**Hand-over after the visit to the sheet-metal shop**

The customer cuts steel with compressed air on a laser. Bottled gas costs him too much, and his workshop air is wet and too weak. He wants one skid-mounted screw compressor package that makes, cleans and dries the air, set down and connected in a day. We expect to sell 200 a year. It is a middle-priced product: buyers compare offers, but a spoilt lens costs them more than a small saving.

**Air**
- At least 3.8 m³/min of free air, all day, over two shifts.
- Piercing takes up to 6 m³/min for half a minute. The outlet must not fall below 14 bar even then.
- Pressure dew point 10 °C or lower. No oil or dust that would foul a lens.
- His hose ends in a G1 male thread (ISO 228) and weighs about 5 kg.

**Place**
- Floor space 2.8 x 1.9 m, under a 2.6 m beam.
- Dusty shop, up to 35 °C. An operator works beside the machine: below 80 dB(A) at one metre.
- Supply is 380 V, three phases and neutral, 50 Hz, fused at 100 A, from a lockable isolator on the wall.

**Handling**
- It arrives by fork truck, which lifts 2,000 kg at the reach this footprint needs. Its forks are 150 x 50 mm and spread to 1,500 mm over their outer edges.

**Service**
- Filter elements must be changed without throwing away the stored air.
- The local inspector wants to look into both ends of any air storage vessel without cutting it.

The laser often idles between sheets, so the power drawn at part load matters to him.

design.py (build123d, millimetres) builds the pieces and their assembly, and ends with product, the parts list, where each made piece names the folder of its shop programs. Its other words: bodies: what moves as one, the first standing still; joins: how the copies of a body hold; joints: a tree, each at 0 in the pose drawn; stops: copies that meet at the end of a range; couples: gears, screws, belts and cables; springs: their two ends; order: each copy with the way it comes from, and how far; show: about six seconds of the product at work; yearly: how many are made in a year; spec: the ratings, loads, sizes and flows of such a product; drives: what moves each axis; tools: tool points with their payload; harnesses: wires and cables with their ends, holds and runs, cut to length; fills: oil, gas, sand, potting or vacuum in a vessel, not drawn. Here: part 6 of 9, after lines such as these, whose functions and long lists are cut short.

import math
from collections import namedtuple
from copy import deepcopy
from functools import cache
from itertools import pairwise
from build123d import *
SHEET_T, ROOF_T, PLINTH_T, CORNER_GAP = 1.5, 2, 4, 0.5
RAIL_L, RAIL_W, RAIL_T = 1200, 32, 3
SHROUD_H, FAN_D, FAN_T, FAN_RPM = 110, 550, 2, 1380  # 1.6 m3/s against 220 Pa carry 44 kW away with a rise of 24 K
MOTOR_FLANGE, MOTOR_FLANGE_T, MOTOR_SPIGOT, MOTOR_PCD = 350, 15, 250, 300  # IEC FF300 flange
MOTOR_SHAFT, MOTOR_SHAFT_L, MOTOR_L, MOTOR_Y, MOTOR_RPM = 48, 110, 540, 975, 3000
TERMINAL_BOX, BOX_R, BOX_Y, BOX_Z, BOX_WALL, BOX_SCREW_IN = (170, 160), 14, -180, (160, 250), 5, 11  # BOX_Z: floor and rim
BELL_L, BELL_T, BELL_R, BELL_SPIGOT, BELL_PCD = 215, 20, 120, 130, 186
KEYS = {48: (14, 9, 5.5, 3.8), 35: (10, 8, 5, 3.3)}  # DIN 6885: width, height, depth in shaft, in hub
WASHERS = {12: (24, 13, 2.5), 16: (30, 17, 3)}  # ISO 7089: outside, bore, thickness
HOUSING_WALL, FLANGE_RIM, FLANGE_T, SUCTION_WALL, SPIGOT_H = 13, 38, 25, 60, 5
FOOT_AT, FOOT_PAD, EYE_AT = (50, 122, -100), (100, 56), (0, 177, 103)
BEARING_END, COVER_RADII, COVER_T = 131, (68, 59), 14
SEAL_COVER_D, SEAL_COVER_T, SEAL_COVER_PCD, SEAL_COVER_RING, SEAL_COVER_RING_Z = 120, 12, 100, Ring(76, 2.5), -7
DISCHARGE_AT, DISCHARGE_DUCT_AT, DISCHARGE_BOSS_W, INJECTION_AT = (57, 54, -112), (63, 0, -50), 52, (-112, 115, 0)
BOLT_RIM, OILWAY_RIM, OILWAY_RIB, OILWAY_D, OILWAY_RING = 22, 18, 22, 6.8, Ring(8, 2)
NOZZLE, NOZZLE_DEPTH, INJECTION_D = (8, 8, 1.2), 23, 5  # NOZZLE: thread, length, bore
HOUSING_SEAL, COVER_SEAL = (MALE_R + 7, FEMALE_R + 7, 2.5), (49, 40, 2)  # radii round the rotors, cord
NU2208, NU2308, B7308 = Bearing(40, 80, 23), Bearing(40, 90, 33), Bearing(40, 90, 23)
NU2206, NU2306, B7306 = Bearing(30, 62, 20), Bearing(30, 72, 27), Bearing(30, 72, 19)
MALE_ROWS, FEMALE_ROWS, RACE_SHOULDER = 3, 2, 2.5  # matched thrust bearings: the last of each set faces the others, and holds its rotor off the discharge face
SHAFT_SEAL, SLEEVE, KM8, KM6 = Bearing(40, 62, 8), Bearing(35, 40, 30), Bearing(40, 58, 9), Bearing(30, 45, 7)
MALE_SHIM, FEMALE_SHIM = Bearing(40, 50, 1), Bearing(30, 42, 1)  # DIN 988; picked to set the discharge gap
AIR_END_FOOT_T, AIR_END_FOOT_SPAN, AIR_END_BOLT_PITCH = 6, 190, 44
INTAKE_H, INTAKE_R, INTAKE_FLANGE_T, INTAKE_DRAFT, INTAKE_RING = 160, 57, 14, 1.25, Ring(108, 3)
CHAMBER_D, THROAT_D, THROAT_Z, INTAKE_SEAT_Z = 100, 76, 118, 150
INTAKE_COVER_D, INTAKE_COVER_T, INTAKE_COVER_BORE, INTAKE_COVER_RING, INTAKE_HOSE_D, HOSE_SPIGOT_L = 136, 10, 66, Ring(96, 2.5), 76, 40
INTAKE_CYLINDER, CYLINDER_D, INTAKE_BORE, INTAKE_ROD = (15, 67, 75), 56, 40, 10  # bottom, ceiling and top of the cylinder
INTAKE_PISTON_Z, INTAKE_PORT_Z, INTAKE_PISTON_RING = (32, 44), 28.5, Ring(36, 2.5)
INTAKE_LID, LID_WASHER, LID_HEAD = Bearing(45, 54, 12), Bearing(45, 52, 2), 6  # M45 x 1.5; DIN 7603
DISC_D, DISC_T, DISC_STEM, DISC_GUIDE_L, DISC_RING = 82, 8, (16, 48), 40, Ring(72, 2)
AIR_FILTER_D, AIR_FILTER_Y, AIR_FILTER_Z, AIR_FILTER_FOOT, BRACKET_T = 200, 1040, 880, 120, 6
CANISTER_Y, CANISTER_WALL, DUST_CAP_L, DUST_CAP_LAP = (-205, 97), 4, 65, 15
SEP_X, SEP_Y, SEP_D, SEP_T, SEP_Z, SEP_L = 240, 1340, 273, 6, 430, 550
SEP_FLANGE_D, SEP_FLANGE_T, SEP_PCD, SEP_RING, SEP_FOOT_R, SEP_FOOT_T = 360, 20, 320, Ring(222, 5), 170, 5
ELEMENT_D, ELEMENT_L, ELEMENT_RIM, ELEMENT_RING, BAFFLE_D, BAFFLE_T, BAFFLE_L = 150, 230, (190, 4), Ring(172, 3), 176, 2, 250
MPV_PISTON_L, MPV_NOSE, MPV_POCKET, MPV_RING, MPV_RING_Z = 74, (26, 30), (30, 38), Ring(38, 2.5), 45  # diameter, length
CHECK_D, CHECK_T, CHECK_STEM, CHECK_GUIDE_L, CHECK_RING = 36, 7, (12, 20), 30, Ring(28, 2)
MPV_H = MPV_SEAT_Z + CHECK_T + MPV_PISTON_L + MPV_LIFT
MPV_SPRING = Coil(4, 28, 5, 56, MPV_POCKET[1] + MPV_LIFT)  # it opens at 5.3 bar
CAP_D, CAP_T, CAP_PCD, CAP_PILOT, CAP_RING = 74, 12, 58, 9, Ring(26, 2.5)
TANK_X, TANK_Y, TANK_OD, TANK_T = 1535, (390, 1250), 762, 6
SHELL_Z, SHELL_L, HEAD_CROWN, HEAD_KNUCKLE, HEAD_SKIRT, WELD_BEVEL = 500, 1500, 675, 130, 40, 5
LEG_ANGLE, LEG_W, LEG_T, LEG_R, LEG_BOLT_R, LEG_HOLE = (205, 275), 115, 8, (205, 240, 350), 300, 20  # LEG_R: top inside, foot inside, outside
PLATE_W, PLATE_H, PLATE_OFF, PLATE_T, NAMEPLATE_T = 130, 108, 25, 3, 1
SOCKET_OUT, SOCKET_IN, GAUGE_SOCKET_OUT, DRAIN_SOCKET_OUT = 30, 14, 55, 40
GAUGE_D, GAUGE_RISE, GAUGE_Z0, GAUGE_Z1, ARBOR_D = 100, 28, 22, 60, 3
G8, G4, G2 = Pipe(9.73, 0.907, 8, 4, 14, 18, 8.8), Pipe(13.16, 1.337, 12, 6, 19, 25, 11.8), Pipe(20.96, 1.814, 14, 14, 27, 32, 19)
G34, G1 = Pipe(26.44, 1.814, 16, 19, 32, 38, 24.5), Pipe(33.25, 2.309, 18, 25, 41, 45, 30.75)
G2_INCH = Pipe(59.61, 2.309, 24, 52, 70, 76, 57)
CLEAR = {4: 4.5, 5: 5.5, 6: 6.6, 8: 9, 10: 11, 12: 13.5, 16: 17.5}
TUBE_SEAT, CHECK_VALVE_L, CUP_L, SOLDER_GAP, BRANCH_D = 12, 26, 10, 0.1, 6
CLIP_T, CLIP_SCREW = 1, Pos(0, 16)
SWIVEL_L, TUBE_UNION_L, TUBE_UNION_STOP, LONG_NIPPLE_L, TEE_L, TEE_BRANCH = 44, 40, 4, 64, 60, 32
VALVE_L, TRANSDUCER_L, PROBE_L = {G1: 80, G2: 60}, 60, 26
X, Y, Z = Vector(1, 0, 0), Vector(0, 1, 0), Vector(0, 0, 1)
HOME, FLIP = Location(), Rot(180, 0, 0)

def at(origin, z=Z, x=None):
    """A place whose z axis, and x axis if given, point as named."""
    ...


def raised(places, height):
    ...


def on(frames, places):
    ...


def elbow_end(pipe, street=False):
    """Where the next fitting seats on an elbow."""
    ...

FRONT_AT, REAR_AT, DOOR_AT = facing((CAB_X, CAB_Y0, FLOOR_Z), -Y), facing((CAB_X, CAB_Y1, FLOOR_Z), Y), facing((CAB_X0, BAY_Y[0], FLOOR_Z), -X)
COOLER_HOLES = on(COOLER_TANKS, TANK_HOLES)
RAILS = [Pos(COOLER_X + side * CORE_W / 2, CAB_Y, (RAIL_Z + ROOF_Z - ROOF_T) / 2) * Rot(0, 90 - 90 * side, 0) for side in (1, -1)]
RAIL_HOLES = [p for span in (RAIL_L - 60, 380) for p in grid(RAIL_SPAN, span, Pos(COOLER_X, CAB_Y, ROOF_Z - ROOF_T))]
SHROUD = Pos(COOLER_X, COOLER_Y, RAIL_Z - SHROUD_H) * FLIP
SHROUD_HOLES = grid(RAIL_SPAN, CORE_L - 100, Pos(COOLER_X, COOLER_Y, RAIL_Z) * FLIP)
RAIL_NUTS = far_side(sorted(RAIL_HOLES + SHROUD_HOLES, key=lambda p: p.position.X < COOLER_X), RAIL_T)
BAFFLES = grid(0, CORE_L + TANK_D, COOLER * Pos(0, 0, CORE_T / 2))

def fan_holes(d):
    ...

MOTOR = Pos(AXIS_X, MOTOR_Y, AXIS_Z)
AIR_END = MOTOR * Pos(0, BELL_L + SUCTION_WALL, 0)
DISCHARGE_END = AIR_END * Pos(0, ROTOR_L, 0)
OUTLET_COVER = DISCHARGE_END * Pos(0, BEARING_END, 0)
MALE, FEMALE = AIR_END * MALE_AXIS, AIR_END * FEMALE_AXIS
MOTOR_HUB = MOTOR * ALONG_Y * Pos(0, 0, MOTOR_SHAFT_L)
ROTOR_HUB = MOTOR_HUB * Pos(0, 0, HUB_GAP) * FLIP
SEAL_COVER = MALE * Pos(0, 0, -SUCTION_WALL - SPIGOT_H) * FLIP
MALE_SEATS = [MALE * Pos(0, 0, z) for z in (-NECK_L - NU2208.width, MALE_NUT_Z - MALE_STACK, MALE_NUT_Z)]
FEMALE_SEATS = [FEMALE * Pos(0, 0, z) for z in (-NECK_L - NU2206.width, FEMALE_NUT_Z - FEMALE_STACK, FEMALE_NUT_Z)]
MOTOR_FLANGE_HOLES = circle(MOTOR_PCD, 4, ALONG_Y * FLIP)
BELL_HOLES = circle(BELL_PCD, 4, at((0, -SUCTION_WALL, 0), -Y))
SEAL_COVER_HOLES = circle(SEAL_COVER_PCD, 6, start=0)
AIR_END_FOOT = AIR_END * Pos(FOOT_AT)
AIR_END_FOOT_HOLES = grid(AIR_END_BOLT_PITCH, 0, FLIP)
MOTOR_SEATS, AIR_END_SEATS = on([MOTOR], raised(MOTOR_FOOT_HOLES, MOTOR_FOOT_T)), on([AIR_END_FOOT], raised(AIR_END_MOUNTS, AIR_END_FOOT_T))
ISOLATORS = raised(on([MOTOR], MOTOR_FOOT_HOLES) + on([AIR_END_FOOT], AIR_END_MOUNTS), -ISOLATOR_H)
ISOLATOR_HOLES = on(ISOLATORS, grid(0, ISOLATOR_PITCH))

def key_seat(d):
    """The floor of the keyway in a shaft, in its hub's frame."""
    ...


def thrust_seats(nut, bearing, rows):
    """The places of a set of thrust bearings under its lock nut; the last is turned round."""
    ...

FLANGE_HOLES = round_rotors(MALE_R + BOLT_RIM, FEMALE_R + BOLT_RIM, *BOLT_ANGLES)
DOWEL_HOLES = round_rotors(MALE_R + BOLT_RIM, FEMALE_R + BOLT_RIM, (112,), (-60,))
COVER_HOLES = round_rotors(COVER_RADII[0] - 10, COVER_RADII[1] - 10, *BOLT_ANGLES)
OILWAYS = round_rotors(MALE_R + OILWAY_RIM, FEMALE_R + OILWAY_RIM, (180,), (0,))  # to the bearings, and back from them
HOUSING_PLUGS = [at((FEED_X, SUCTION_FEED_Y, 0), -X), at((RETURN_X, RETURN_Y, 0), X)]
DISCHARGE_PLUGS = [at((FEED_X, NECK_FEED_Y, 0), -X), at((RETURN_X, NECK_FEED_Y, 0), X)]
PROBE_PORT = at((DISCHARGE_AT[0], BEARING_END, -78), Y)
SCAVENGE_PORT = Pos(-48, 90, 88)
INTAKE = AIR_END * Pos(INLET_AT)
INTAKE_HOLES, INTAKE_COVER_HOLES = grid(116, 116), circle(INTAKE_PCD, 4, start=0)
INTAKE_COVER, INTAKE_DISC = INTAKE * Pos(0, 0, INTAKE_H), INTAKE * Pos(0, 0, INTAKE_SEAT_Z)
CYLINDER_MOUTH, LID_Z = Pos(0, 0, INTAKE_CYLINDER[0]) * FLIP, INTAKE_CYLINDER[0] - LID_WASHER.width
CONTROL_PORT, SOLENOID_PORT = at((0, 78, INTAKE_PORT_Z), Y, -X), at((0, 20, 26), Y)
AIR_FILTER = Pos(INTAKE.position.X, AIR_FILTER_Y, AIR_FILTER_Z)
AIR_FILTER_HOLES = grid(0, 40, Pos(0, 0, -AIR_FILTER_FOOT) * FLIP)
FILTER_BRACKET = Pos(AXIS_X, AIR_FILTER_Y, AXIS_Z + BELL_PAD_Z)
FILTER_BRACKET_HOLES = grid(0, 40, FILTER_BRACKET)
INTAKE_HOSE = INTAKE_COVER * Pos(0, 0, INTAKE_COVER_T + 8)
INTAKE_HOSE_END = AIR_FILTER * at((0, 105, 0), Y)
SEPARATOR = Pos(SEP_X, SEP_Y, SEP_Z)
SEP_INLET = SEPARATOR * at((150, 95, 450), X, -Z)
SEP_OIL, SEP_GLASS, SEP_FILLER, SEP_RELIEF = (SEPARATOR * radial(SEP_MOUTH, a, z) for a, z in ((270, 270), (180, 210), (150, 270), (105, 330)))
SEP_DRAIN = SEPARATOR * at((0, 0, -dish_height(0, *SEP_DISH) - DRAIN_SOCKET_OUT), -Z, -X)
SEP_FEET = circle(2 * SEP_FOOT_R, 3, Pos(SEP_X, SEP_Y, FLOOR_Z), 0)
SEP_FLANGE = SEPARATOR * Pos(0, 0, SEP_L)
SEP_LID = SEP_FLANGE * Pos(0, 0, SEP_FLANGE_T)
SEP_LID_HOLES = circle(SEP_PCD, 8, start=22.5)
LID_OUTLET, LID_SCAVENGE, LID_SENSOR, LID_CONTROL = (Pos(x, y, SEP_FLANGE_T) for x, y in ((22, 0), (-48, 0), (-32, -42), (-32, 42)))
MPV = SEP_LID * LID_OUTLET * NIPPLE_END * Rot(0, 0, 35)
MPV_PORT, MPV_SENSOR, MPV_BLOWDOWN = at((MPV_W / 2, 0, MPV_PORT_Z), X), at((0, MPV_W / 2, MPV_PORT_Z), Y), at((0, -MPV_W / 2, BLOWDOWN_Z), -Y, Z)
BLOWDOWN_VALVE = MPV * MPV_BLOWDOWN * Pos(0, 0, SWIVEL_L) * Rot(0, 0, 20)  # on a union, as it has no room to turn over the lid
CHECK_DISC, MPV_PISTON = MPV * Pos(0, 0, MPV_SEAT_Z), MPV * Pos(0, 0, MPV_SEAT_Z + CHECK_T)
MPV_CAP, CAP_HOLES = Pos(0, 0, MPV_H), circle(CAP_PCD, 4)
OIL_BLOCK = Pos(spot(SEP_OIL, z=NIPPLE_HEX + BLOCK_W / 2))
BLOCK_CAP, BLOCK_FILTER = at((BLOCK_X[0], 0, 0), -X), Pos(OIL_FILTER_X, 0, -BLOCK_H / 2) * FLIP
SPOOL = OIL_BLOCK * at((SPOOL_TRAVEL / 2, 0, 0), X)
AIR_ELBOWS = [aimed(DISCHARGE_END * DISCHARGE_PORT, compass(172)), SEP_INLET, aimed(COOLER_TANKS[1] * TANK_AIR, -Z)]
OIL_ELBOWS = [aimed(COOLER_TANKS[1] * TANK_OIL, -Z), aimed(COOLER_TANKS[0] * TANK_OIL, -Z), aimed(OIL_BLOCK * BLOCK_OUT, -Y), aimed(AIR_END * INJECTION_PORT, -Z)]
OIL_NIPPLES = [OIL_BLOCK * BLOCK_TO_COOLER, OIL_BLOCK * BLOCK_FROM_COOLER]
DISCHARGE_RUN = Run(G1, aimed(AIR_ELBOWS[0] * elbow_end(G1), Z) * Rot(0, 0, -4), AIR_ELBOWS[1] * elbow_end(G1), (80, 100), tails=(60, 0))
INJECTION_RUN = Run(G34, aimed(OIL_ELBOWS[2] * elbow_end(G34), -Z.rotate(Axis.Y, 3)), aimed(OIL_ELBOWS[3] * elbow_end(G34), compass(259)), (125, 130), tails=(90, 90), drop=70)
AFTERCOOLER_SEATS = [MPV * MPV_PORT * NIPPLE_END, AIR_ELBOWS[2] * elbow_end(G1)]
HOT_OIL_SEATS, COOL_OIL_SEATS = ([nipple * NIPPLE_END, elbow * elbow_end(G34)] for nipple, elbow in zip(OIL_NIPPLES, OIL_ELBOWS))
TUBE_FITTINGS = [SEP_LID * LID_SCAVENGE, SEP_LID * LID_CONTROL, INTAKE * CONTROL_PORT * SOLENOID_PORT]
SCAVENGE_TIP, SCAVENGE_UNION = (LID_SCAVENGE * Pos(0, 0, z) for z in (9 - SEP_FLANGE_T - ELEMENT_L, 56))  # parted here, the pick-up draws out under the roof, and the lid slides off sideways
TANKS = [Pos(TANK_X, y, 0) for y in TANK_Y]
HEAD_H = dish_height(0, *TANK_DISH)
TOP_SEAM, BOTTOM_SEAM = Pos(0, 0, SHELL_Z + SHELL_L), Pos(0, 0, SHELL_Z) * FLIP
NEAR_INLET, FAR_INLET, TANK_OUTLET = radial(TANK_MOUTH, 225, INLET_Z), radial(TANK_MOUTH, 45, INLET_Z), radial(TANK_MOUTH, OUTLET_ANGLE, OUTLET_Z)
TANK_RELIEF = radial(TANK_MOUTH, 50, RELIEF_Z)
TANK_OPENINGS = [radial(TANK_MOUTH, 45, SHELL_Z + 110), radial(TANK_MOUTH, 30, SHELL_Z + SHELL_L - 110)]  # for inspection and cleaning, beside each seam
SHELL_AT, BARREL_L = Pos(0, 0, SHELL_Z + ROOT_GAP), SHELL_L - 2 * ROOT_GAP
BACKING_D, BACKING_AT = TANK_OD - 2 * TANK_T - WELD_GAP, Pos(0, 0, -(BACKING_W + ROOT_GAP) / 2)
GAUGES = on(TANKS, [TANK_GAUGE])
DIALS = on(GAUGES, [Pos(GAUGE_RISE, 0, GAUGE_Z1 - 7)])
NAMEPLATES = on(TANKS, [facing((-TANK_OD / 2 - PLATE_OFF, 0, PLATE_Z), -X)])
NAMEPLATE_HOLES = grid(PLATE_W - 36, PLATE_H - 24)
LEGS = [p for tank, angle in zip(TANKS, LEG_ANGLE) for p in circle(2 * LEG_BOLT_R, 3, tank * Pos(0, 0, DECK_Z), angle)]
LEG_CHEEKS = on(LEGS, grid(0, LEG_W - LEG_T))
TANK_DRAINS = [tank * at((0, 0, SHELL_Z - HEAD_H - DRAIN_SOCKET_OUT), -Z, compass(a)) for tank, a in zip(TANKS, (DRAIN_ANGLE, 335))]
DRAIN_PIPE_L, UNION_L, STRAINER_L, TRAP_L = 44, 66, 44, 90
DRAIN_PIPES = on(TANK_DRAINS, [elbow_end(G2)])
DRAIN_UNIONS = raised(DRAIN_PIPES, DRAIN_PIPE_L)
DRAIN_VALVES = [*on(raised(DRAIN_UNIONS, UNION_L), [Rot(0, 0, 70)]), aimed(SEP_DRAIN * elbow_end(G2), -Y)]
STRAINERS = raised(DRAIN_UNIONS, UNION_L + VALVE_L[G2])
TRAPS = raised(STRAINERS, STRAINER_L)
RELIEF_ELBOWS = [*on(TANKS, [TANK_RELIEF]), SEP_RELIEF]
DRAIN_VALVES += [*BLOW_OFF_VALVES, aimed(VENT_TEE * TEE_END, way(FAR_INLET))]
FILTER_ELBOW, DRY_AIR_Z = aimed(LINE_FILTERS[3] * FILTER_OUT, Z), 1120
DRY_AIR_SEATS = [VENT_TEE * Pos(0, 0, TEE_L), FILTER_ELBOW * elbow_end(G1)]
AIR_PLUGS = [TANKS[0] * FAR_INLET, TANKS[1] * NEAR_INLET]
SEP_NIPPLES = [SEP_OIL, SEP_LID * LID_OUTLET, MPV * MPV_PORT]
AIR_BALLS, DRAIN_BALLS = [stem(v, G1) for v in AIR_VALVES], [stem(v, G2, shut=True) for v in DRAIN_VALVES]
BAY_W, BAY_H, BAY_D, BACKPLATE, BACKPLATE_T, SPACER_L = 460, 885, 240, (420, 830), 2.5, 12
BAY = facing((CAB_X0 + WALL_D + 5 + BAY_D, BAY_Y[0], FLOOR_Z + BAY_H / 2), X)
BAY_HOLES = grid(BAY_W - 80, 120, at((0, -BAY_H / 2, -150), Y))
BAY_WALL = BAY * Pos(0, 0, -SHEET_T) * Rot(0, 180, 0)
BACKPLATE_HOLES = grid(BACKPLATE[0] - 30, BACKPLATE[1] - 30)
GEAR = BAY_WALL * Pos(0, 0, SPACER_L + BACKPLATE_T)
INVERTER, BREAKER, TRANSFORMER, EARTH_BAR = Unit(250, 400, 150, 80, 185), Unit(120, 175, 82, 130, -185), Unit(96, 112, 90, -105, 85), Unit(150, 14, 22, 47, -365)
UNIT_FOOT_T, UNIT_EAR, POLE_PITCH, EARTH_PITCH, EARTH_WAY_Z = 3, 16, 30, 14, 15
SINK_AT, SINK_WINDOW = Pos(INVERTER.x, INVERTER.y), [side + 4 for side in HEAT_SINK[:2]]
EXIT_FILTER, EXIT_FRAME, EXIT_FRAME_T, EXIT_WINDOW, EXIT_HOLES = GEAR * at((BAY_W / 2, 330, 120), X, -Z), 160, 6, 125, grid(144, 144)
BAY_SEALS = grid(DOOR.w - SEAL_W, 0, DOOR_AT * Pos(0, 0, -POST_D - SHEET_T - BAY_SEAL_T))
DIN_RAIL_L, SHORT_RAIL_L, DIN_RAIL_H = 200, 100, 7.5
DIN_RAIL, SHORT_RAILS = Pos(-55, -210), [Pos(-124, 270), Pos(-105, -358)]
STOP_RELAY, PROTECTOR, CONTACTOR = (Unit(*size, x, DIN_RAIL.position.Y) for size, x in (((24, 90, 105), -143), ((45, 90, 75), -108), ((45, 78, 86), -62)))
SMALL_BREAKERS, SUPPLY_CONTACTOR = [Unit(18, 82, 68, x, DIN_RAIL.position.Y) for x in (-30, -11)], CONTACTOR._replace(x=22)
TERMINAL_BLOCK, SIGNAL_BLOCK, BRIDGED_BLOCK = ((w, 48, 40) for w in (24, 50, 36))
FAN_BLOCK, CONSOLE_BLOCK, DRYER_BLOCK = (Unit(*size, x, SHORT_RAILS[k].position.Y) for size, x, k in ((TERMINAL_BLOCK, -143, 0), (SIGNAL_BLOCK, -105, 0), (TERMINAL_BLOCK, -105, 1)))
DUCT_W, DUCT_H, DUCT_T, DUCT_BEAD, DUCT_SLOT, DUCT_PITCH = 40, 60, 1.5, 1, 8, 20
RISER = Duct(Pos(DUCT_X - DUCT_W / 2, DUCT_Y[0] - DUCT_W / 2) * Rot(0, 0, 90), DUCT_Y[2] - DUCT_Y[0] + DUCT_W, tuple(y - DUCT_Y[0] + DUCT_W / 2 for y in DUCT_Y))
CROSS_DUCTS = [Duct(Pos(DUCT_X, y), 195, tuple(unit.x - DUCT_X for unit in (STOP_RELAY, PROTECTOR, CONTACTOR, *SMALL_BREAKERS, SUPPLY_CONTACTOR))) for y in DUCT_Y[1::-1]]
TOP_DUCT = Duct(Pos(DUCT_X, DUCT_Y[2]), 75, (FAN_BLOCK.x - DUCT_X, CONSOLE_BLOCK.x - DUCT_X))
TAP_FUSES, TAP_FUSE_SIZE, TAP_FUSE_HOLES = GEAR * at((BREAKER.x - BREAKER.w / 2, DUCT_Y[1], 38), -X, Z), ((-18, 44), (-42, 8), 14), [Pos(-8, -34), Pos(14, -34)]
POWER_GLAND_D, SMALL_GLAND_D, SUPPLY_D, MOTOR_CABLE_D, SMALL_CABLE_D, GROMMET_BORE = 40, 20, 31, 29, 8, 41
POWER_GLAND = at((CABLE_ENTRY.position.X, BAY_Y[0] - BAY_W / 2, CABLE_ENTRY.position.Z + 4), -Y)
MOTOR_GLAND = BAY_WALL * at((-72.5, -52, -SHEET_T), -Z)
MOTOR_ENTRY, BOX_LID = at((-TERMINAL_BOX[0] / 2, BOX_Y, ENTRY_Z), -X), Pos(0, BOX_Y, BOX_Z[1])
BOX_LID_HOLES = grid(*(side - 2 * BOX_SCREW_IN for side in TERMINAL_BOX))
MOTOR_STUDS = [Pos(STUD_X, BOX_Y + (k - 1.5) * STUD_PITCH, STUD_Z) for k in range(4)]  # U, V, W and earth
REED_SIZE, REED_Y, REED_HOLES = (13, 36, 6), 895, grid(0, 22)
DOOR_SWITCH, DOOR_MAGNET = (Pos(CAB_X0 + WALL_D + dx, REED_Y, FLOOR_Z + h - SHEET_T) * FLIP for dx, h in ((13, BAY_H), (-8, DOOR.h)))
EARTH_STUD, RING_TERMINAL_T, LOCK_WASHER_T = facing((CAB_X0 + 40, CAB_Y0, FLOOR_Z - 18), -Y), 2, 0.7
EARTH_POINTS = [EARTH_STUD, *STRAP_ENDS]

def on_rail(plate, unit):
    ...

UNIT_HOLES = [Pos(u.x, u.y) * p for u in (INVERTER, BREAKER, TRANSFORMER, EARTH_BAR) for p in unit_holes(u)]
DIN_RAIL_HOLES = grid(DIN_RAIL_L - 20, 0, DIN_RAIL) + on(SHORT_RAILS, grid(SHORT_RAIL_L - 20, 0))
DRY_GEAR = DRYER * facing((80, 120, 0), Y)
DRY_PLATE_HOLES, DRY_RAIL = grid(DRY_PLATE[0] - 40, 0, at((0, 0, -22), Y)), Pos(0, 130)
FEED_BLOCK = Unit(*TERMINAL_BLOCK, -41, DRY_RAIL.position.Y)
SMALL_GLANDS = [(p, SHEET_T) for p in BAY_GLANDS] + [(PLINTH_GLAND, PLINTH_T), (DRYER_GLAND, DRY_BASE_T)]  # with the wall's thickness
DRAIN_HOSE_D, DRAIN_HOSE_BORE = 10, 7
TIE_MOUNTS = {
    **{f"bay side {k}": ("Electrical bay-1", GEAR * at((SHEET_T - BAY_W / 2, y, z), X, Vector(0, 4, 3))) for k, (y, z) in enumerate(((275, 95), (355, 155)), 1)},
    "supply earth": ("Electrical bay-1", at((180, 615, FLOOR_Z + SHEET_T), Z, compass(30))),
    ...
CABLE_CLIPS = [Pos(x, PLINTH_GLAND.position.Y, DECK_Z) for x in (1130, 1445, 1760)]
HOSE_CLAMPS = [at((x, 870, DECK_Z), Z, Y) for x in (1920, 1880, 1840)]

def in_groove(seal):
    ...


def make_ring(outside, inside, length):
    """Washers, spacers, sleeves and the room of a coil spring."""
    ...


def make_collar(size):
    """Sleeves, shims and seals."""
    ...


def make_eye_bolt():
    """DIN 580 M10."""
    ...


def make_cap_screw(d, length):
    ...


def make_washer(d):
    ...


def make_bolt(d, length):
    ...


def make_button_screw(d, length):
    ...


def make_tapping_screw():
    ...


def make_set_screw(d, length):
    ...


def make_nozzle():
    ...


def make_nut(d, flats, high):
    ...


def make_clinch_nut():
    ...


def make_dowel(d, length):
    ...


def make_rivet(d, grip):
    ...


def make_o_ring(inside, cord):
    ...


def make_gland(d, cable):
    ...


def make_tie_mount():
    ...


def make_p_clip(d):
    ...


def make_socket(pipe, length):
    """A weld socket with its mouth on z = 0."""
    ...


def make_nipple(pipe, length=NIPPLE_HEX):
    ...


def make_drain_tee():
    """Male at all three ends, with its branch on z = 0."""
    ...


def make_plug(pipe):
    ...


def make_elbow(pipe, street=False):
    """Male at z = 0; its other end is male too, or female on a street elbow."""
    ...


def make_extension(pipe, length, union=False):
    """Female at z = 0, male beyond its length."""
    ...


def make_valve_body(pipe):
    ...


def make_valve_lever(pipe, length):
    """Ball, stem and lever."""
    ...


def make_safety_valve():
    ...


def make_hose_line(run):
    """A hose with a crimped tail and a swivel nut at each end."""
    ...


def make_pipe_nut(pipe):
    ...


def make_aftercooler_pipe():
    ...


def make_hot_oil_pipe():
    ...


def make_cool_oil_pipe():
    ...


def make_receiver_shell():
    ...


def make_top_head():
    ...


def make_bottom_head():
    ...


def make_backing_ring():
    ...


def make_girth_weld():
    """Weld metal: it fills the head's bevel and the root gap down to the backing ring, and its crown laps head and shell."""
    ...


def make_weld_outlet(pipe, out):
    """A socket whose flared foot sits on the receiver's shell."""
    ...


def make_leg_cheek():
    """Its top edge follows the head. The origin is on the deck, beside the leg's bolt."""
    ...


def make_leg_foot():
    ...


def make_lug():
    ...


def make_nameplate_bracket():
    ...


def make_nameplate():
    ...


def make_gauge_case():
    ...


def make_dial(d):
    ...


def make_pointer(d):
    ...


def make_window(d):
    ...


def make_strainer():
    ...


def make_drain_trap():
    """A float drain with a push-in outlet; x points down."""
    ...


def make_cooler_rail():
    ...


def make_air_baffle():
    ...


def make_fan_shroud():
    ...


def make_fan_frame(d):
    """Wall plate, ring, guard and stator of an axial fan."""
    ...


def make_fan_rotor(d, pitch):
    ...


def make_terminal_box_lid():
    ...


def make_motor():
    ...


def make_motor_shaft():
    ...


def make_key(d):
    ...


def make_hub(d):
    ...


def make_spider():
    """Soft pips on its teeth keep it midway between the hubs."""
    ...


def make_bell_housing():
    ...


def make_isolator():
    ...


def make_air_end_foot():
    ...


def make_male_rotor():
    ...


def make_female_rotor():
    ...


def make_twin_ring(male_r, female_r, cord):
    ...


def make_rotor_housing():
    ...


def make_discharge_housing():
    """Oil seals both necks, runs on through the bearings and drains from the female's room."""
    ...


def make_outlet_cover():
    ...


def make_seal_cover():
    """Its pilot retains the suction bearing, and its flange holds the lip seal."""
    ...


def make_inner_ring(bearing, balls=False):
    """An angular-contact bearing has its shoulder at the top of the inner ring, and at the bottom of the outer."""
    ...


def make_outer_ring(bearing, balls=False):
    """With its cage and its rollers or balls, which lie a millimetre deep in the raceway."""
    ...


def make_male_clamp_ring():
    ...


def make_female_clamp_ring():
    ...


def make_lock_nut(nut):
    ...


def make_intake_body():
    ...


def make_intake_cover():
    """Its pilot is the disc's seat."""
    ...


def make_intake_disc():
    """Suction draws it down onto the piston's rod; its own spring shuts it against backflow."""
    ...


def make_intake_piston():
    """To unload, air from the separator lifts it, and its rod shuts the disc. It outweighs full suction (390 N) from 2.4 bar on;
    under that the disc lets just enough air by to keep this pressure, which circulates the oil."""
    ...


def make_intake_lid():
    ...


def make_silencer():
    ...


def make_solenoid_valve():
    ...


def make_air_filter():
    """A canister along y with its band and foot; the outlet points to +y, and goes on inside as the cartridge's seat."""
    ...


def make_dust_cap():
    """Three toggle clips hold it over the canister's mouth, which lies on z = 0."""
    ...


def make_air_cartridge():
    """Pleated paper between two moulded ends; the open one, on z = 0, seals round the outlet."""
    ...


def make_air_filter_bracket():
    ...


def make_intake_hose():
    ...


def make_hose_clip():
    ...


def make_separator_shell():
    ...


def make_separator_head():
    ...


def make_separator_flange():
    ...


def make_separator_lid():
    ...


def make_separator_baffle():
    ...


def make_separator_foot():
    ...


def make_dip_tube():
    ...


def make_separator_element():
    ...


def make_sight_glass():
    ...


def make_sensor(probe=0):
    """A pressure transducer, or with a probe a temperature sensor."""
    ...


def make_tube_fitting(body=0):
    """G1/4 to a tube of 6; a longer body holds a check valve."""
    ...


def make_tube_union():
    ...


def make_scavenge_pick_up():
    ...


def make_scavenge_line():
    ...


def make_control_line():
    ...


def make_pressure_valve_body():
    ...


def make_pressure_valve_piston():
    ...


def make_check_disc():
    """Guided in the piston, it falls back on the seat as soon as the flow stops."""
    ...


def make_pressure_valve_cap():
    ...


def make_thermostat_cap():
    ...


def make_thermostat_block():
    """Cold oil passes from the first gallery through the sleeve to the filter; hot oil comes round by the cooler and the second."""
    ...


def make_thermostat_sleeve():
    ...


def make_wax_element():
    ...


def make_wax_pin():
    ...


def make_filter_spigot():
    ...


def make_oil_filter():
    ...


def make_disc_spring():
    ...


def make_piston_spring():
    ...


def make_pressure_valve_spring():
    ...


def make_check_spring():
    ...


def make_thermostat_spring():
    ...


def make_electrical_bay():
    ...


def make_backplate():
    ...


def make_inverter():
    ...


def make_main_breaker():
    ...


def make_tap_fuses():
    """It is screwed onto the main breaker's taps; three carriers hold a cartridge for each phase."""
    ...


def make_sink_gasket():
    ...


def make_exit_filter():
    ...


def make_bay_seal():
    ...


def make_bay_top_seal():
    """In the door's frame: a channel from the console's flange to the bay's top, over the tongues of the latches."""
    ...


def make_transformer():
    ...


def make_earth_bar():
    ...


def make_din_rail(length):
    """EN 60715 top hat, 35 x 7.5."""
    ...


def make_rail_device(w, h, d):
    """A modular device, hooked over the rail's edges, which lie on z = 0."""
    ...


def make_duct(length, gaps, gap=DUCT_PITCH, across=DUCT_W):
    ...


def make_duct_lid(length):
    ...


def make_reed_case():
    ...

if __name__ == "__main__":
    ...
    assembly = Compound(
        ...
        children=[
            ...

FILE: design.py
            *[p * make_cooler_rail() for p in RAILS],  # Cooler rail
            *[p * make_clinch_nut() for p in RAIL_NUTS],  # Rail nut
            *[p * make_bolt(8, 16) for p in raised(COOLER_HOLES, RAIL_T)],  # Cooler bolt
            *[p * make_button_screw(6, 10) for p in raised(RAIL_HOLES, ROOF_T)],  # Rail screw
            *[p * make_air_baffle() for p in BAFFLES],  # Air baffle
            SHROUD * make_fan_shroud(),  # Fan shroud-1
            *[p * make_button_screw(6, 10) for p in raised(SHROUD_HOLES, SHEET_T)],  # Shroud screw
            *[p * make_clinch_nut() for p in on([SHROUD * Pos(0, 0, -SHEET_T) * FLIP], fan_holes(FAN_D))],  # Fan nut
            SHROUD * make_fan_frame(FAN_D),  # Fan frame-1
            SHROUD * make_fan_rotor(FAN_D, -24),  # Fan rotor-1
            *[p * make_button_screw(6, 10) for p in on([SHROUD * Pos(0, 0, FAN_T)], fan_holes(FAN_D))],  # Fan screw
            # Drive train
            *[p * make_isolator() for p in ISOLATORS],  # Isolator
            *[p * make_cap_screw(8, 20) for p in raised(ISOLATOR_HOLES, 4)],  # Isolator screw
            MOTOR * make_motor(),  # Motor-1
            MOTOR_HUB * make_motor_shaft(),  # Motor shaft-1
            *[p * make_nut(8, 13, 6.8) for p in on([MOTOR], raised(MOTOR_STUDS, RING_TERMINAL_T))],  # Motor terminal nut
            MOTOR * BOX_LID * make_terminal_box_lid(),  # Terminal box lid-1
            *[p * make_cap_screw(6, 16) for p in on([MOTOR * BOX_LID], raised(BOX_LID_HOLES, BOX_WALL))],  # Terminal box screw

            *[p * make_washer(12) for p in MOTOR_SEATS + AIR_END_SEATS],  # Mount washer
            *[p * make_bolt(12, 40) for p in raised(MOTOR_SEATS, WASHERS[12][2])],  # Motor foot bolt
            *[p * make_bolt(16, 35) for p in on([MOTOR], raised(MOTOR_FLANGE_HOLES, MOTOR_FLANGE_T))],  # Motor flange bolt
            MOTOR_HUB * key_seat(MOTOR_SHAFT) * make_key(MOTOR_SHAFT),  # Motor key-1
            MOTOR_HUB * make_hub(MOTOR_SHAFT),  # Motor hub-1
            MOTOR_HUB * key_seat(MOTOR_SHAFT) * Pos(0, 0, KEYS[MOTOR_SHAFT][1] + 16) * make_set_screw(8, 16),  # Motor hub screw-1
            MOTOR_HUB * make_spider(),  # Spider-1
            ROTOR_HUB * key_seat(SLEEVE.bore) * make_key(SLEEVE.bore),  # Rotor key-1
            ROTOR_HUB * make_hub(SLEEVE.bore),  # Rotor hub-1
            ROTOR_HUB * key_seat(SLEEVE.bore) * Pos(0, 0, KEYS[SLEEVE.bore][1] + 16) * make_set_screw(8, 16),  # Rotor hub screw-1
            MOTOR * make_bell_housing(),  # Bell housing-1
            *[p * make_cap_screw(12, 40) for p in on([AIR_END], raised(BELL_HOLES, BELL_T))],  # Bell screw
            AIR_END_FOOT * make_air_end_foot(),  # Air end foot-1
            *[p * make_bolt(12, 20) for p in on([AIR_END_FOOT], raised(AIR_END_FOOT_HOLES, AIR_END_FOOT_T))],  # Air end bolt
            *[p * make_bolt(12, 25) for p in raised(AIR_END_SEATS, WASHERS[12][2])],  # Mount bolt
            # Air end
            AIR_END * make_rotor_housing(),  # Rotor housing-1
            MALE * make_male_rotor(),  # Male rotor-1
            FEMALE * make_female_rotor(),  # Female rotor-1
            MALE_SEATS[0] * make_outer_ring(NU2208),  # Male suction bearing outer-1
            MALE_SEATS[0] * make_inner_ring(NU2208),  # Male suction bearing inner-1
            MALE_SEATS[1] * make_outer_ring(NU2308),  # Male discharge bearing outer-1
            MALE_SEATS[1] * make_inner_ring(NU2308),  # Male discharge bearing inner-1
            *[p * make_outer_ring(B7308, balls=True) for p in thrust_seats(MALE_SEATS[2], B7308, MALE_ROWS)],  # Male thrust bearing outer
            *[p * make_inner_ring(B7308, balls=True) for p in thrust_seats(MALE_SEATS[2], B7308, MALE_ROWS)],  # Male thrust bearing inner
            MALE_SEATS[2] * make_male_clamp_ring(),  # Male clamp ring-1
            FEMALE_SEATS[0] * make_outer_ring(NU2206),  # Female suction bearing outer-1
            FEMALE_SEATS[0] * make_inner_ring(NU2206),  # Female suction bearing inner-1
            FEMALE_SEATS[1] * make_outer_ring(NU2306),  # Female discharge bearing outer-1
            FEMALE_SEATS[1] * make_inner_ring(NU2306),  # Female discharge bearing inner-1
            *[p * make_outer_ring(B7306, balls=True) for p in thrust_seats(FEMALE_SEATS[2], B7306, FEMALE_ROWS)],  # Female thrust bearing outer
            *[p * make_inner_ring(B7306, balls=True) for p in thrust_seats(FEMALE_SEATS[2], B7306, FEMALE_ROWS)],  # Female thrust bearing inner
            FEMALE_SEATS[2] * make_female_clamp_ring(),  # Female clamp ring-1
            MALE_SEATS[2] * make_lock_nut(KM8),  # Male lock nut-1
            FEMALE_SEATS[2] * make_lock_nut(KM6),  # Female lock nut-1
            MALE_SEATS[1] * FLIP * make_collar(MALE_SHIM),  # Male shim-1
            FEMALE_SEATS[1] * FLIP * make_collar(FEMALE_SHIM),  # Female shim-1
            AIR_END * HOUSING_PLUGS[0] * Pos(0, 0, -NOZZLE_DEPTH) * make_nozzle(),  # Bearing nozzle-1
            AIR_END * Pos(EYE_AT) * make_eye_bolt(),  # Eye bolt-1
            DISCHARGE_END * make_discharge_housing(),  # Discharge housing-1
            DISCHARGE_END * make_twin_ring(*HOUSING_SEAL),  # Housing ring-1
            OUTLET_COVER * make_twin_ring(*COVER_SEAL),  # Outlet cover ring-1
            *[p * make_o_ring(*OILWAY_RING) for p in on([DISCHARGE_END], on(OILWAYS, [FLIP * in_groove(OILWAY_RING)]))],  # Oilway ring
            *[p * make_plug(G8) for p in on([AIR_END], HOUSING_PLUGS) + on([DISCHARGE_END], DISCHARGE_PLUGS)],  # Oilway plug
            *[p * make_dowel(8, 30) for p in on([DISCHARGE_END], raised(DOWEL_HOLES, -10))],  # Housing dowel
            *[p * make_cap_screw(12, 45) for p in on([DISCHARGE_END], raised(FLANGE_HOLES, FLANGE_T))],  # Housing screw
            OUTLET_COVER * make_outlet_cover(),  # Outlet cover-1
            *[p * make_cap_screw(8, 30) for p in on([OUTLET_COVER], raised(COVER_HOLES, COVER_T))],  # Outlet cover screw
            MALE_SEATS[0] * FLIP * make_collar(SLEEVE),  # Seal sleeve-1
            SEAL_COVER * make_seal_cover(),  # Seal cover-1
            SEAL_COVER * make_collar(SHAFT_SEAL),  # Shaft seal-1
            SEAL_COVER * Pos(0, 0, SEAL_COVER_RING_Z) * make_o_ring(*SEAL_COVER_RING),  # Seal cover ring-1
            *[p * make_cap_screw(8, 25) for p in on([SEAL_COVER], raised(SEAL_COVER_HOLES, SEAL_COVER_T))],  # Seal cover screw
            DISCHARGE_END * PROBE_PORT * make_sensor(BEARING_END - DISCHARGE_AT[1] + 7),  # Temperature probe-1
            # Intake
            INTAKE * make_intake_body(),  # Intake body-1
            INTAKE * FLIP * in_groove(INTAKE_RING) * make_o_ring(*INTAKE_RING),  # Intake ring-1
            *[p * make_cap_screw(10, 30) for p in on([INTAKE], raised(INTAKE_HOLES, INTAKE_FLANGE_T))],  # Intake screw
            INTAKE * make_intake_piston(),  # Intake piston-1
            INTAKE * Pos(0, 0, sum(INTAKE_PISTON_Z) / 2) * make_o_ring(*INTAKE_PISTON_RING),  # Intake piston ring-1
            INTAKE * Pos(0, 0, INTAKE_PISTON_Z[1]) * make_piston_spring(),  # Piston spring-1
            INTAKE * Pos(0, 0, LID_Z) * make_intake_lid(),  # Intake lid-1
            INTAKE * Pos(0, 0, LID_Z) * make_collar(LID_WASHER),  # Lid washer-1
            INTAKE * Pos(0, 0, INTAKE_CYLINDER[2]) * make_disc_spring(),  # Disc spring-1
            INTAKE_DISC * make_intake_disc(),  # Intake disc-1
            INTAKE_DISC * in_groove(DISC_RING) * make_o_ring(*DISC_RING),  # Intake disc ring-1
            INTAKE_COVER * make_intake_cover(),  # Intake cover-1
            INTAKE * Pos(0, 0, (INTAKE_SEAT_Z + INTAKE_H) / 2) * make_o_ring(*INTAKE_COVER_RING),  # Intake cover ring-1
            *[p * make_cap_screw(6, 22) for p in on([INTAKE_COVER], raised(INTAKE_COVER_HOLES, INTAKE_COVER_T))],  # Intake cover screw
            INTAKE * CONTROL_PORT * make_solenoid_valve(),  # Load solenoid-1
            FILTER_BRACKET * make_air_filter_bracket(),  # Air filter bracket-1
            *[p * make_bolt(8, 16) for p in raised(FILTER_BRACKET_HOLES, BRACKET_T)],  # Bracket bolt
            AIR_FILTER * make_air_filter(),  # Air filter-1
            AIR_FILTER * at((0, CANISTER_Y[1] - CANISTER_WALL, 0), -Y) * make_air_cartridge(),  # Air cartridge-1
            AIR_FILTER * at((0, CANISTER_Y[0], 0), -Y) * make_dust_cap(),  # Dust cap-1
            *[p * make_bolt(8, 16) for p in on([AIR_FILTER], raised(AIR_FILTER_HOLES, BRACKET_T))],  # Air filter bolt
            INTAKE_HOSE * make_intake_hose(),  # Intake hose-1
            *[p * make_hose_clip() for p in [INTAKE_HOSE, INTAKE_HOSE_END]],  # Hose clip
            # Separator and oil circuit
            SEPARATOR * make_separator_shell(),  # Separator shell-1
            SEPARATOR * FLIP * make_separator_head(),  # Separator head-1
            SEP_FLANGE * make_separator_flange(),  # Separator flange-1
            SEP_FLANGE * FLIP * make_separator_baffle(),  # Separator baffle-1
            *[p * make_separator_foot() for p in SEP_FEET],  # Separator foot
            *[p * make_bolt(8, 20) for p in raised(SEP_FEET, SEP_FOOT_T)],  # Separator foot bolt
            SEP_INLET * make_socket(G1, 96),  # Swirl socket-1
            *[p * make_socket(G1, SOCKET_OUT + SOCKET_IN) for p in [SEP_OIL, SEP_GLASS, SEP_FILLER]],  # Separator socket
            SEP_RELIEF * make_socket(G34, SOCKET_OUT + SOCKET_IN),  # Separator relief socket-1
            SEP_DRAIN * make_socket(G2, DRAIN_SOCKET_OUT + SEP_T),  # Separator drain socket-1
            SEP_OIL * make_dip_tube(),  # Dip tube-1
            SEP_LID * make_separator_element(),  # Separator element-1
            SEP_LID * FLIP * in_groove(SEP_RING) * make_o_ring(*SEP_RING),  # Separator ring-1
            SEP_LID * Pos(0, 0, -ELEMENT_RIM[1]) * in_groove(ELEMENT_RING) * make_o_ring(*ELEMENT_RING),  # Element ring-1
            SEP_LID * make_separator_lid(),  # Separator lid-1
            *[p * make_washer(16) for p in on([SEP_LID], raised(SEP_LID_HOLES, SEP_FLANGE_T))],  # Separator lid washer
            *[p * make_bolt(16, 45) for p in on([SEP_LID], raised(SEP_LID_HOLES, SEP_FLANGE_T + WASHERS[16][2]))],  # Separator lid bolt
            SEP_GLASS * make_sight_glass(),  # Sight glass-1
            SEP_FILLER * make_plug(G1),  # Filler plug-1
            DRAIN_VALVES[2] * Pos(0, 0, VALVE_L[G2]) * make_plug(G2),  # Oil drain plug-1
            *[p * make_sensor() for p in [SEP_LID * LID_SENSOR, MPV * MPV_SENSOR]],  # Transducer
            *[p * make_tube_fitting() for p in TUBE_FITTINGS],  # Tube fitting
            AIR_END * SCAVENGE_PORT * make_tube_fitting(CHECK_VALVE_L),  # Scavenge valve-1
            SEP_LID * SCAVENGE_TIP * make_scavenge_pick_up(),  # Scavenge pick up-1
            SEP_LID * SCAVENGE_UNION * make_tube_union(),  # Scavenge union-1
            SEP_LID * make_scavenge_line(),  # Scavenge line-1
            SEP_LID * make_control_line(),  # Control line-1
            *[p * make_nipple(G1) for p in SEP_NIPPLES],  # Separator nipple
            MPV * make_pressure_valve_body(),  # Pressure valve body-1
            CHECK_DISC * make_check_disc(),  # Check disc-1
            CHECK_DISC * FLIP * in_groove(CHECK_RING) * make_o_ring(*CHECK_RING),  # Check ring-1
            MPV_PISTON * Pos(0, 0, CHECK_STEM[1]) * make_check_spring(),  # Check spring-1
            MPV_PISTON * make_pressure_valve_piston(),  # Pressure valve piston-1
            MPV_PISTON * Pos(0, 0, MPV_RING_Z) * make_o_ring(*MPV_RING),  # Pressure valve ring-1
            MPV * Pos(0, 0, MPV_H - MPV_SPRING.fitted) * make_pressure_valve_spring(),  # Pressure valve spring-1
            MPV * MPV_CAP * make_pressure_valve_cap(),  # Pressure valve cap-1
            *[p * make_cap_screw(6, 22) for p in on([MPV * MPV_CAP], raised(CAP_HOLES, CAP_T))],  # Pressure valve screw
            BLOWDOWN_VALVE * FLIP * make_extension(G8, SWIVEL_L, True),  # Blowdown union-1
            BLOWDOWN_VALVE * make_solenoid_valve(),  # Blowdown solenoid-1
            BLOWDOWN_VALVE * SOLENOID_PORT * make_silencer(),  # Silencer-1
            OIL_BLOCK * make_thermostat_block(),  # Thermostat block-1
            SPOOL * make_thermostat_sleeve(),  # Thermostat sleeve-1
            SPOOL * make_wax_element(),  # Wax element-1
            SPOOL * make_wax_pin(),  # Wax pin-1
            OIL_BLOCK * BLOCK_CAP * FLIP * Pos(0, 0, CAP_PILOT) * make_thermostat_spring(),  # Thermostat spring-1
            OIL_BLOCK * BLOCK_CAP * make_thermostat_cap(),  # Thermostat cap-1
            OIL_BLOCK * BLOCK_CAP * Pos(0, 0, -CAP_PILOT / 2) * make_o_ring(*CAP_RING),  # Thermostat ring-1
            *[p * make_cap_screw(6, 22) for p in on([OIL_BLOCK * BLOCK_CAP], raised(CAP_HOLES, CAP_T))],  # Thermostat screw
            OIL_BLOCK * BLOCK_FILTER * make_filter_spigot(),  # Filter spigot-1
            OIL_BLOCK * BLOCK_FILTER * make_oil_filter(),  # Oil filter-1
            *[p * make_elbow(G1) for p in [*AIR_ELBOWS, FILTER_ELBOW]],  # Air elbow
            *[p * make_elbow(G34) for p in OIL_ELBOWS],  # Oil elbow
            *[p * make_nipple(G34) for p in OIL_NIPPLES],  # Oil nipple
            DISCHARGE_RUN.start * make_hose_line(DISCHARGE_RUN),  # Discharge hose-1
            HOME * make_aftercooler_pipe(),  # Aftercooler pipe-1
            HOME * make_hot_oil_pipe(),  # Hot oil pipe-1
            HOME * make_cool_oil_pipe(),  # Cool oil pipe-1
            *[p * make_pipe_nut(G1) for p in AFTERCOOLER_SEATS + DRY_AIR_SEATS],  # Air pipe nut
            *[p * make_pipe_nut(G34) for p in HOT_OIL_SEATS + COOL_OIL_SEATS],  # Oil pipe nut
            INJECTION_RUN.start * make_hose_line(INJECTION_RUN),  # Injection hose-1
            # Electrical bay
            BAY * make_electrical_bay(),  # Electrical bay-1
            *[p * make_button_screw(6, 10) for p in on([BAY], raised(BAY_HOLES, SHEET_T))],  # Bay screw
            *[p * make_clinch_nut() for p in on([BAY], BACKPLATE_HOLES)],  # Bay nut
            *[p * make_ring(15, CLEAR[6], SPACER_L) for p in on([BAY_WALL], BACKPLATE_HOLES)],  # Backplate spacer
            GEAR * make_backplate(),  # Backplate-1
            *[p * make_cap_screw(6, 22) for p in on([GEAR], BACKPLATE_HOLES)],  # Backplate screw
            GEAR * Pos(INVERTER.x, INVERTER.y) * make_inverter(),  # Inverter-1
            GEAR * Pos(BREAKER.x, BREAKER.y) * make_main_breaker(),  # Main breaker-1
            TAP_FUSES * make_tap_fuses(),  # Tap fuses-1
            *[p * make_cap_screw(4, 20) for p in on([TAP_FUSES], raised(TAP_FUSE_HOLES, TAP_FUSE_SIZE[2]))],  # Tap screw
            BAY_WALL * SINK_AT * make_sink_gasket(),  # Sink gasket-1
            EXIT_FILTER * make_exit_filter(),  # Exit filter-1
            *[p * make_tapping_screw() for p in on([EXIT_FILTER], raised(EXIT_HOLES, EXIT_FRAME_T))],  # Exit filter screw
            *[p * make_bay_seal() for p in BAY_SEALS],  # Bay seal
            DOOR_AT * make_bay_top_seal(),  # Bay top seal-1
            GEAR * Pos(TRANSFORMER.x, TRANSFORMER.y) * make_transformer(),  # Transformer-1
            GEAR * Pos(EARTH_BAR.x, EARTH_BAR.y) * make_earth_bar(),  # Earth bar-1
            *[p * make_din_rail(DIN_RAIL_L) for p in [GEAR * DIN_RAIL, DRY_GEAR * DRY_RAIL]],  # DIN rail
            *[p * make_din_rail(SHORT_RAIL_L) for p in on([GEAR], SHORT_RAILS)],  # Short rail
            *[p * make_button_screw(5, 8) for p in on([GEAR], raised(UNIT_HOLES, UNIT_FOOT_T) + raised(DIN_RAIL_HOLES, 1))],  # Gear screw
            on_rail(GEAR, STOP_RELAY) * make_rail_device(*STOP_RELAY[:3]),  # Stop relay-1
            on_rail(GEAR, PROTECTOR) * make_rail_device(*PROTECTOR[:3]),  # Fan protector-1
            on_rail(GEAR, CONTACTOR) * make_rail_device(*CONTACTOR[:3]),  # Fan contactor-1
            on_rail(GEAR, SMALL_BREAKERS[0]) * make_rail_device(*SMALL_BREAKERS[0][:3]),  # Control breaker-1
            on_rail(GEAR, SMALL_BREAKERS[1]) * make_rail_device(*SMALL_BREAKERS[1][:3]),  # Circuit breaker-1
            on_rail(GEAR, SUPPLY_CONTACTOR) * make_rail_device(*SUPPLY_CONTACTOR[:3]),  # Supply contactor-1
            *[p * make_rail_device(*TERMINAL_BLOCK) for p in [on_rail(GEAR, FAN_BLOCK), on_rail(GEAR, DRYER_BLOCK), on_rail(DRY_GEAR, FEED_BLOCK)]],  # Terminal
            on_rail(GEAR, CONSOLE_BLOCK) * make_rail_device(*SIGNAL_BLOCK),  # Console terminal-1
            GEAR * RISER.place * make_duct(*RISER[1:], DUCT_W, (-DUCT_W, 0)),  # Riser duct-1
            *[p * make_duct(*CROSS_DUCTS[0][1:]) for p in [GEAR * duct.place for duct in CROSS_DUCTS]],  # Cross duct
            GEAR * TOP_DUCT.place * make_duct(*TOP_DUCT[1:]),  # Top duct-1
            GEAR * RISER.place * make_duct_lid(RISER.length),  # Riser duct lid-1
            *[p * make_duct_lid(CROSS_DUCTS[0].length) for p in [GEAR * duct.place for duct in CROSS_DUCTS]],  # Cross duct lid
            GEAR * TOP_DUCT.place * make_duct_lid(TOP_DUCT.length),  # Top duct lid-1
            POWER_GLAND * make_gland(POWER_GLAND_D, SUPPLY_D),  # Power gland-1
            *[p * make_gland(POWER_GLAND_D, MOTOR_CABLE_D) for p in [MOTOR_GLAND, MOTOR * MOTOR_ENTRY]],  # Motor gland
            *[p * make_nut(POWER_GLAND_D, 48, 7) for p in raised([POWER_GLAND, MOTOR_GLAND], -SHEET_T - 7)],  # Power gland nut
            *[p * make_gland(SMALL_GLAND_D, SMALL_CABLE_D) for p in [place for place, _ in SMALL_GLANDS]],  # Small gland
            *[p * make_nut(SMALL_GLAND_D, 26, 6) for p in [place * Pos(0, 0, -wall - 6) for place, wall in SMALL_GLANDS]],  # Small gland nut
            DOOR_SWITCH * make_reed_case(),  # Door switch-1
            DOOR_MAGNET * make_reed_case(),  # Door magnet-1
            *[p * make_rivet(3, REED_SIZE[2] + SHEET_T) for p in on(raised([DOOR_SWITCH, DOOR_MAGNET], REED_SIZE[2]), REED_HOLES)],  # Switch rivet
            *[p * make_ring(11, 6.4, LOCK_WASHER_T) for p in raised(EARTH_POINTS, RING_TERMINAL_T)],  # Earth washer
            *[p * make_button_screw(6, 10) for p in raised(EARTH_POINTS, RING_TERMINAL_T + LOCK_WASHER_T)],  # Earth screw
            *[p * make_tie_mount() for p in [place for _, place in TIE_MOUNTS.values()]],  # Tie mount
            *[p * make_p_clip(SMALL_CABLE_D) for p in CABLE_CLIPS],  # Cable clip
            *[p * make_p_clip(DRAIN_HOSE_D) for p in HOSE_CLAMPS],  # Drain clip
            *[p * make_cap_screw(8, 12) for p in on(raised(CABLE_CLIPS + HOSE_CLAMPS, 2 * CLIP_T), [CLIP_SCREW])],  # Clip screw
            # Receivers
            *[p * make_receiver_shell() for p in on(TANKS, [SHELL_AT])],  # Receiver shell
            *[p * make_top_head() for p in on(TANKS, [TOP_SEAM])],  # Top head
            *[p * make_bottom_head() for p in on(TANKS, [BOTTOM_SEAM])],  # Bottom head
            *[p * make_girth_weld() for p in on(TANKS, [TOP_SEAM, BOTTOM_SEAM])],  # Girth weld
            *[p * make_backing_ring() for p in on(TANKS, on([TOP_SEAM, BOTTOM_SEAM], [BACKING_AT]))],  # Backing ring
            *[p * make_weld_outlet(G2_INCH, SOCKET_OUT) for p in on(TANKS, TANK_OPENINGS)],  # Inspection socket
            *[p * make_plug(G2_INCH) for p in on(TANKS, TANK_OPENINGS)],  # Inspection plug
            *[p * make_leg_cheek() for p in LEG_CHEEKS],  # Leg cheek
            *[p * make_leg_foot() for p in LEGS],  # Leg foot

            *[p * make_washer(16) for p in raised(LEGS, LEG_T)],  # Leg washer
            *[p * make_bolt(16, 35) for p in raised(LEGS, LEG_T + WASHERS[16][2])],  # Leg bolt
            *[p * make_lug() for p in raised(TANKS, SHELL_Z + SHELL_L + HEAD_H)],  # Lug
            *[p * make_nameplate_bracket() for p in NAMEPLATES],  # Nameplate bracket
            *[p * make_nameplate() for p in NAMEPLATES],  # Nameplate
            *[p * make_rivet(3, PLATE_T + NAMEPLATE_T) for p in on(raised(NAMEPLATES, NAMEPLATE_T), NAMEPLATE_HOLES)],  # Nameplate rivet
            *[p * make_weld_outlet(G1, SOCKET_OUT) for p in on(TANKS, [NEAR_INLET, FAR_INLET, TANK_OUTLET])],  # Air socket
            *[p * make_weld_outlet(G34, SOCKET_OUT) for p in on(TANKS, [TANK_RELIEF])],  # Relief socket
            *[p * make_weld_outlet(G4, GAUGE_SOCKET_OUT) for p in GAUGES],  # Gauge socket
            *[p * make_socket(G2, DRAIN_SOCKET_OUT + TANK_T) for p in TANK_DRAINS],  # Drain socket
            *[p * make_plug(G1) for p in AIR_PLUGS],  # Port plug
            *[p * make_gauge_case() for p in GAUGES],  # Gauge case
            *[p * make_dial(GAUGE_D - 10) for p in DIALS],  # Gauge dial
            *[p * make_pointer(GAUGE_D - 10) for p in on(DIALS, [Rot(0, 0, 135)])],  # Gauge pointer
            *[p * make_window(GAUGE_D - 10) for p in DIALS],  # Gauge window
            *[p * make_elbow(G34) for p in RELIEF_ELBOWS],  # Relief elbow
            *[p * make_safety_valve() for p in on(RELIEF_ELBOWS, [elbow_end(G34)])],  # Safety valve
            SEP_DRAIN * make_elbow(G2),  # Drain elbow-1
            *[p * make_drain_tee() for p in TANK_DRAINS],  # Drain tee
            *[p * make_extension(G2, DRAIN_PIPE_L) for p in DRAIN_PIPES],  # Drain pipe
            *[p * make_extension(G2, UNION_L, True) for p in DRAIN_UNIONS],  # Drain union
            *[p * make_valve_body(G2) for p in DRAIN_VALVES],  # Drain valve
            *[p * make_valve_lever(G2, 72) for p in DRAIN_BALLS],  # Drain lever
            *[p * make_strainer() for p in STRAINERS],  # Strainer
            *[p * make_drain_trap() for p in TRAPS],  # Drain trap
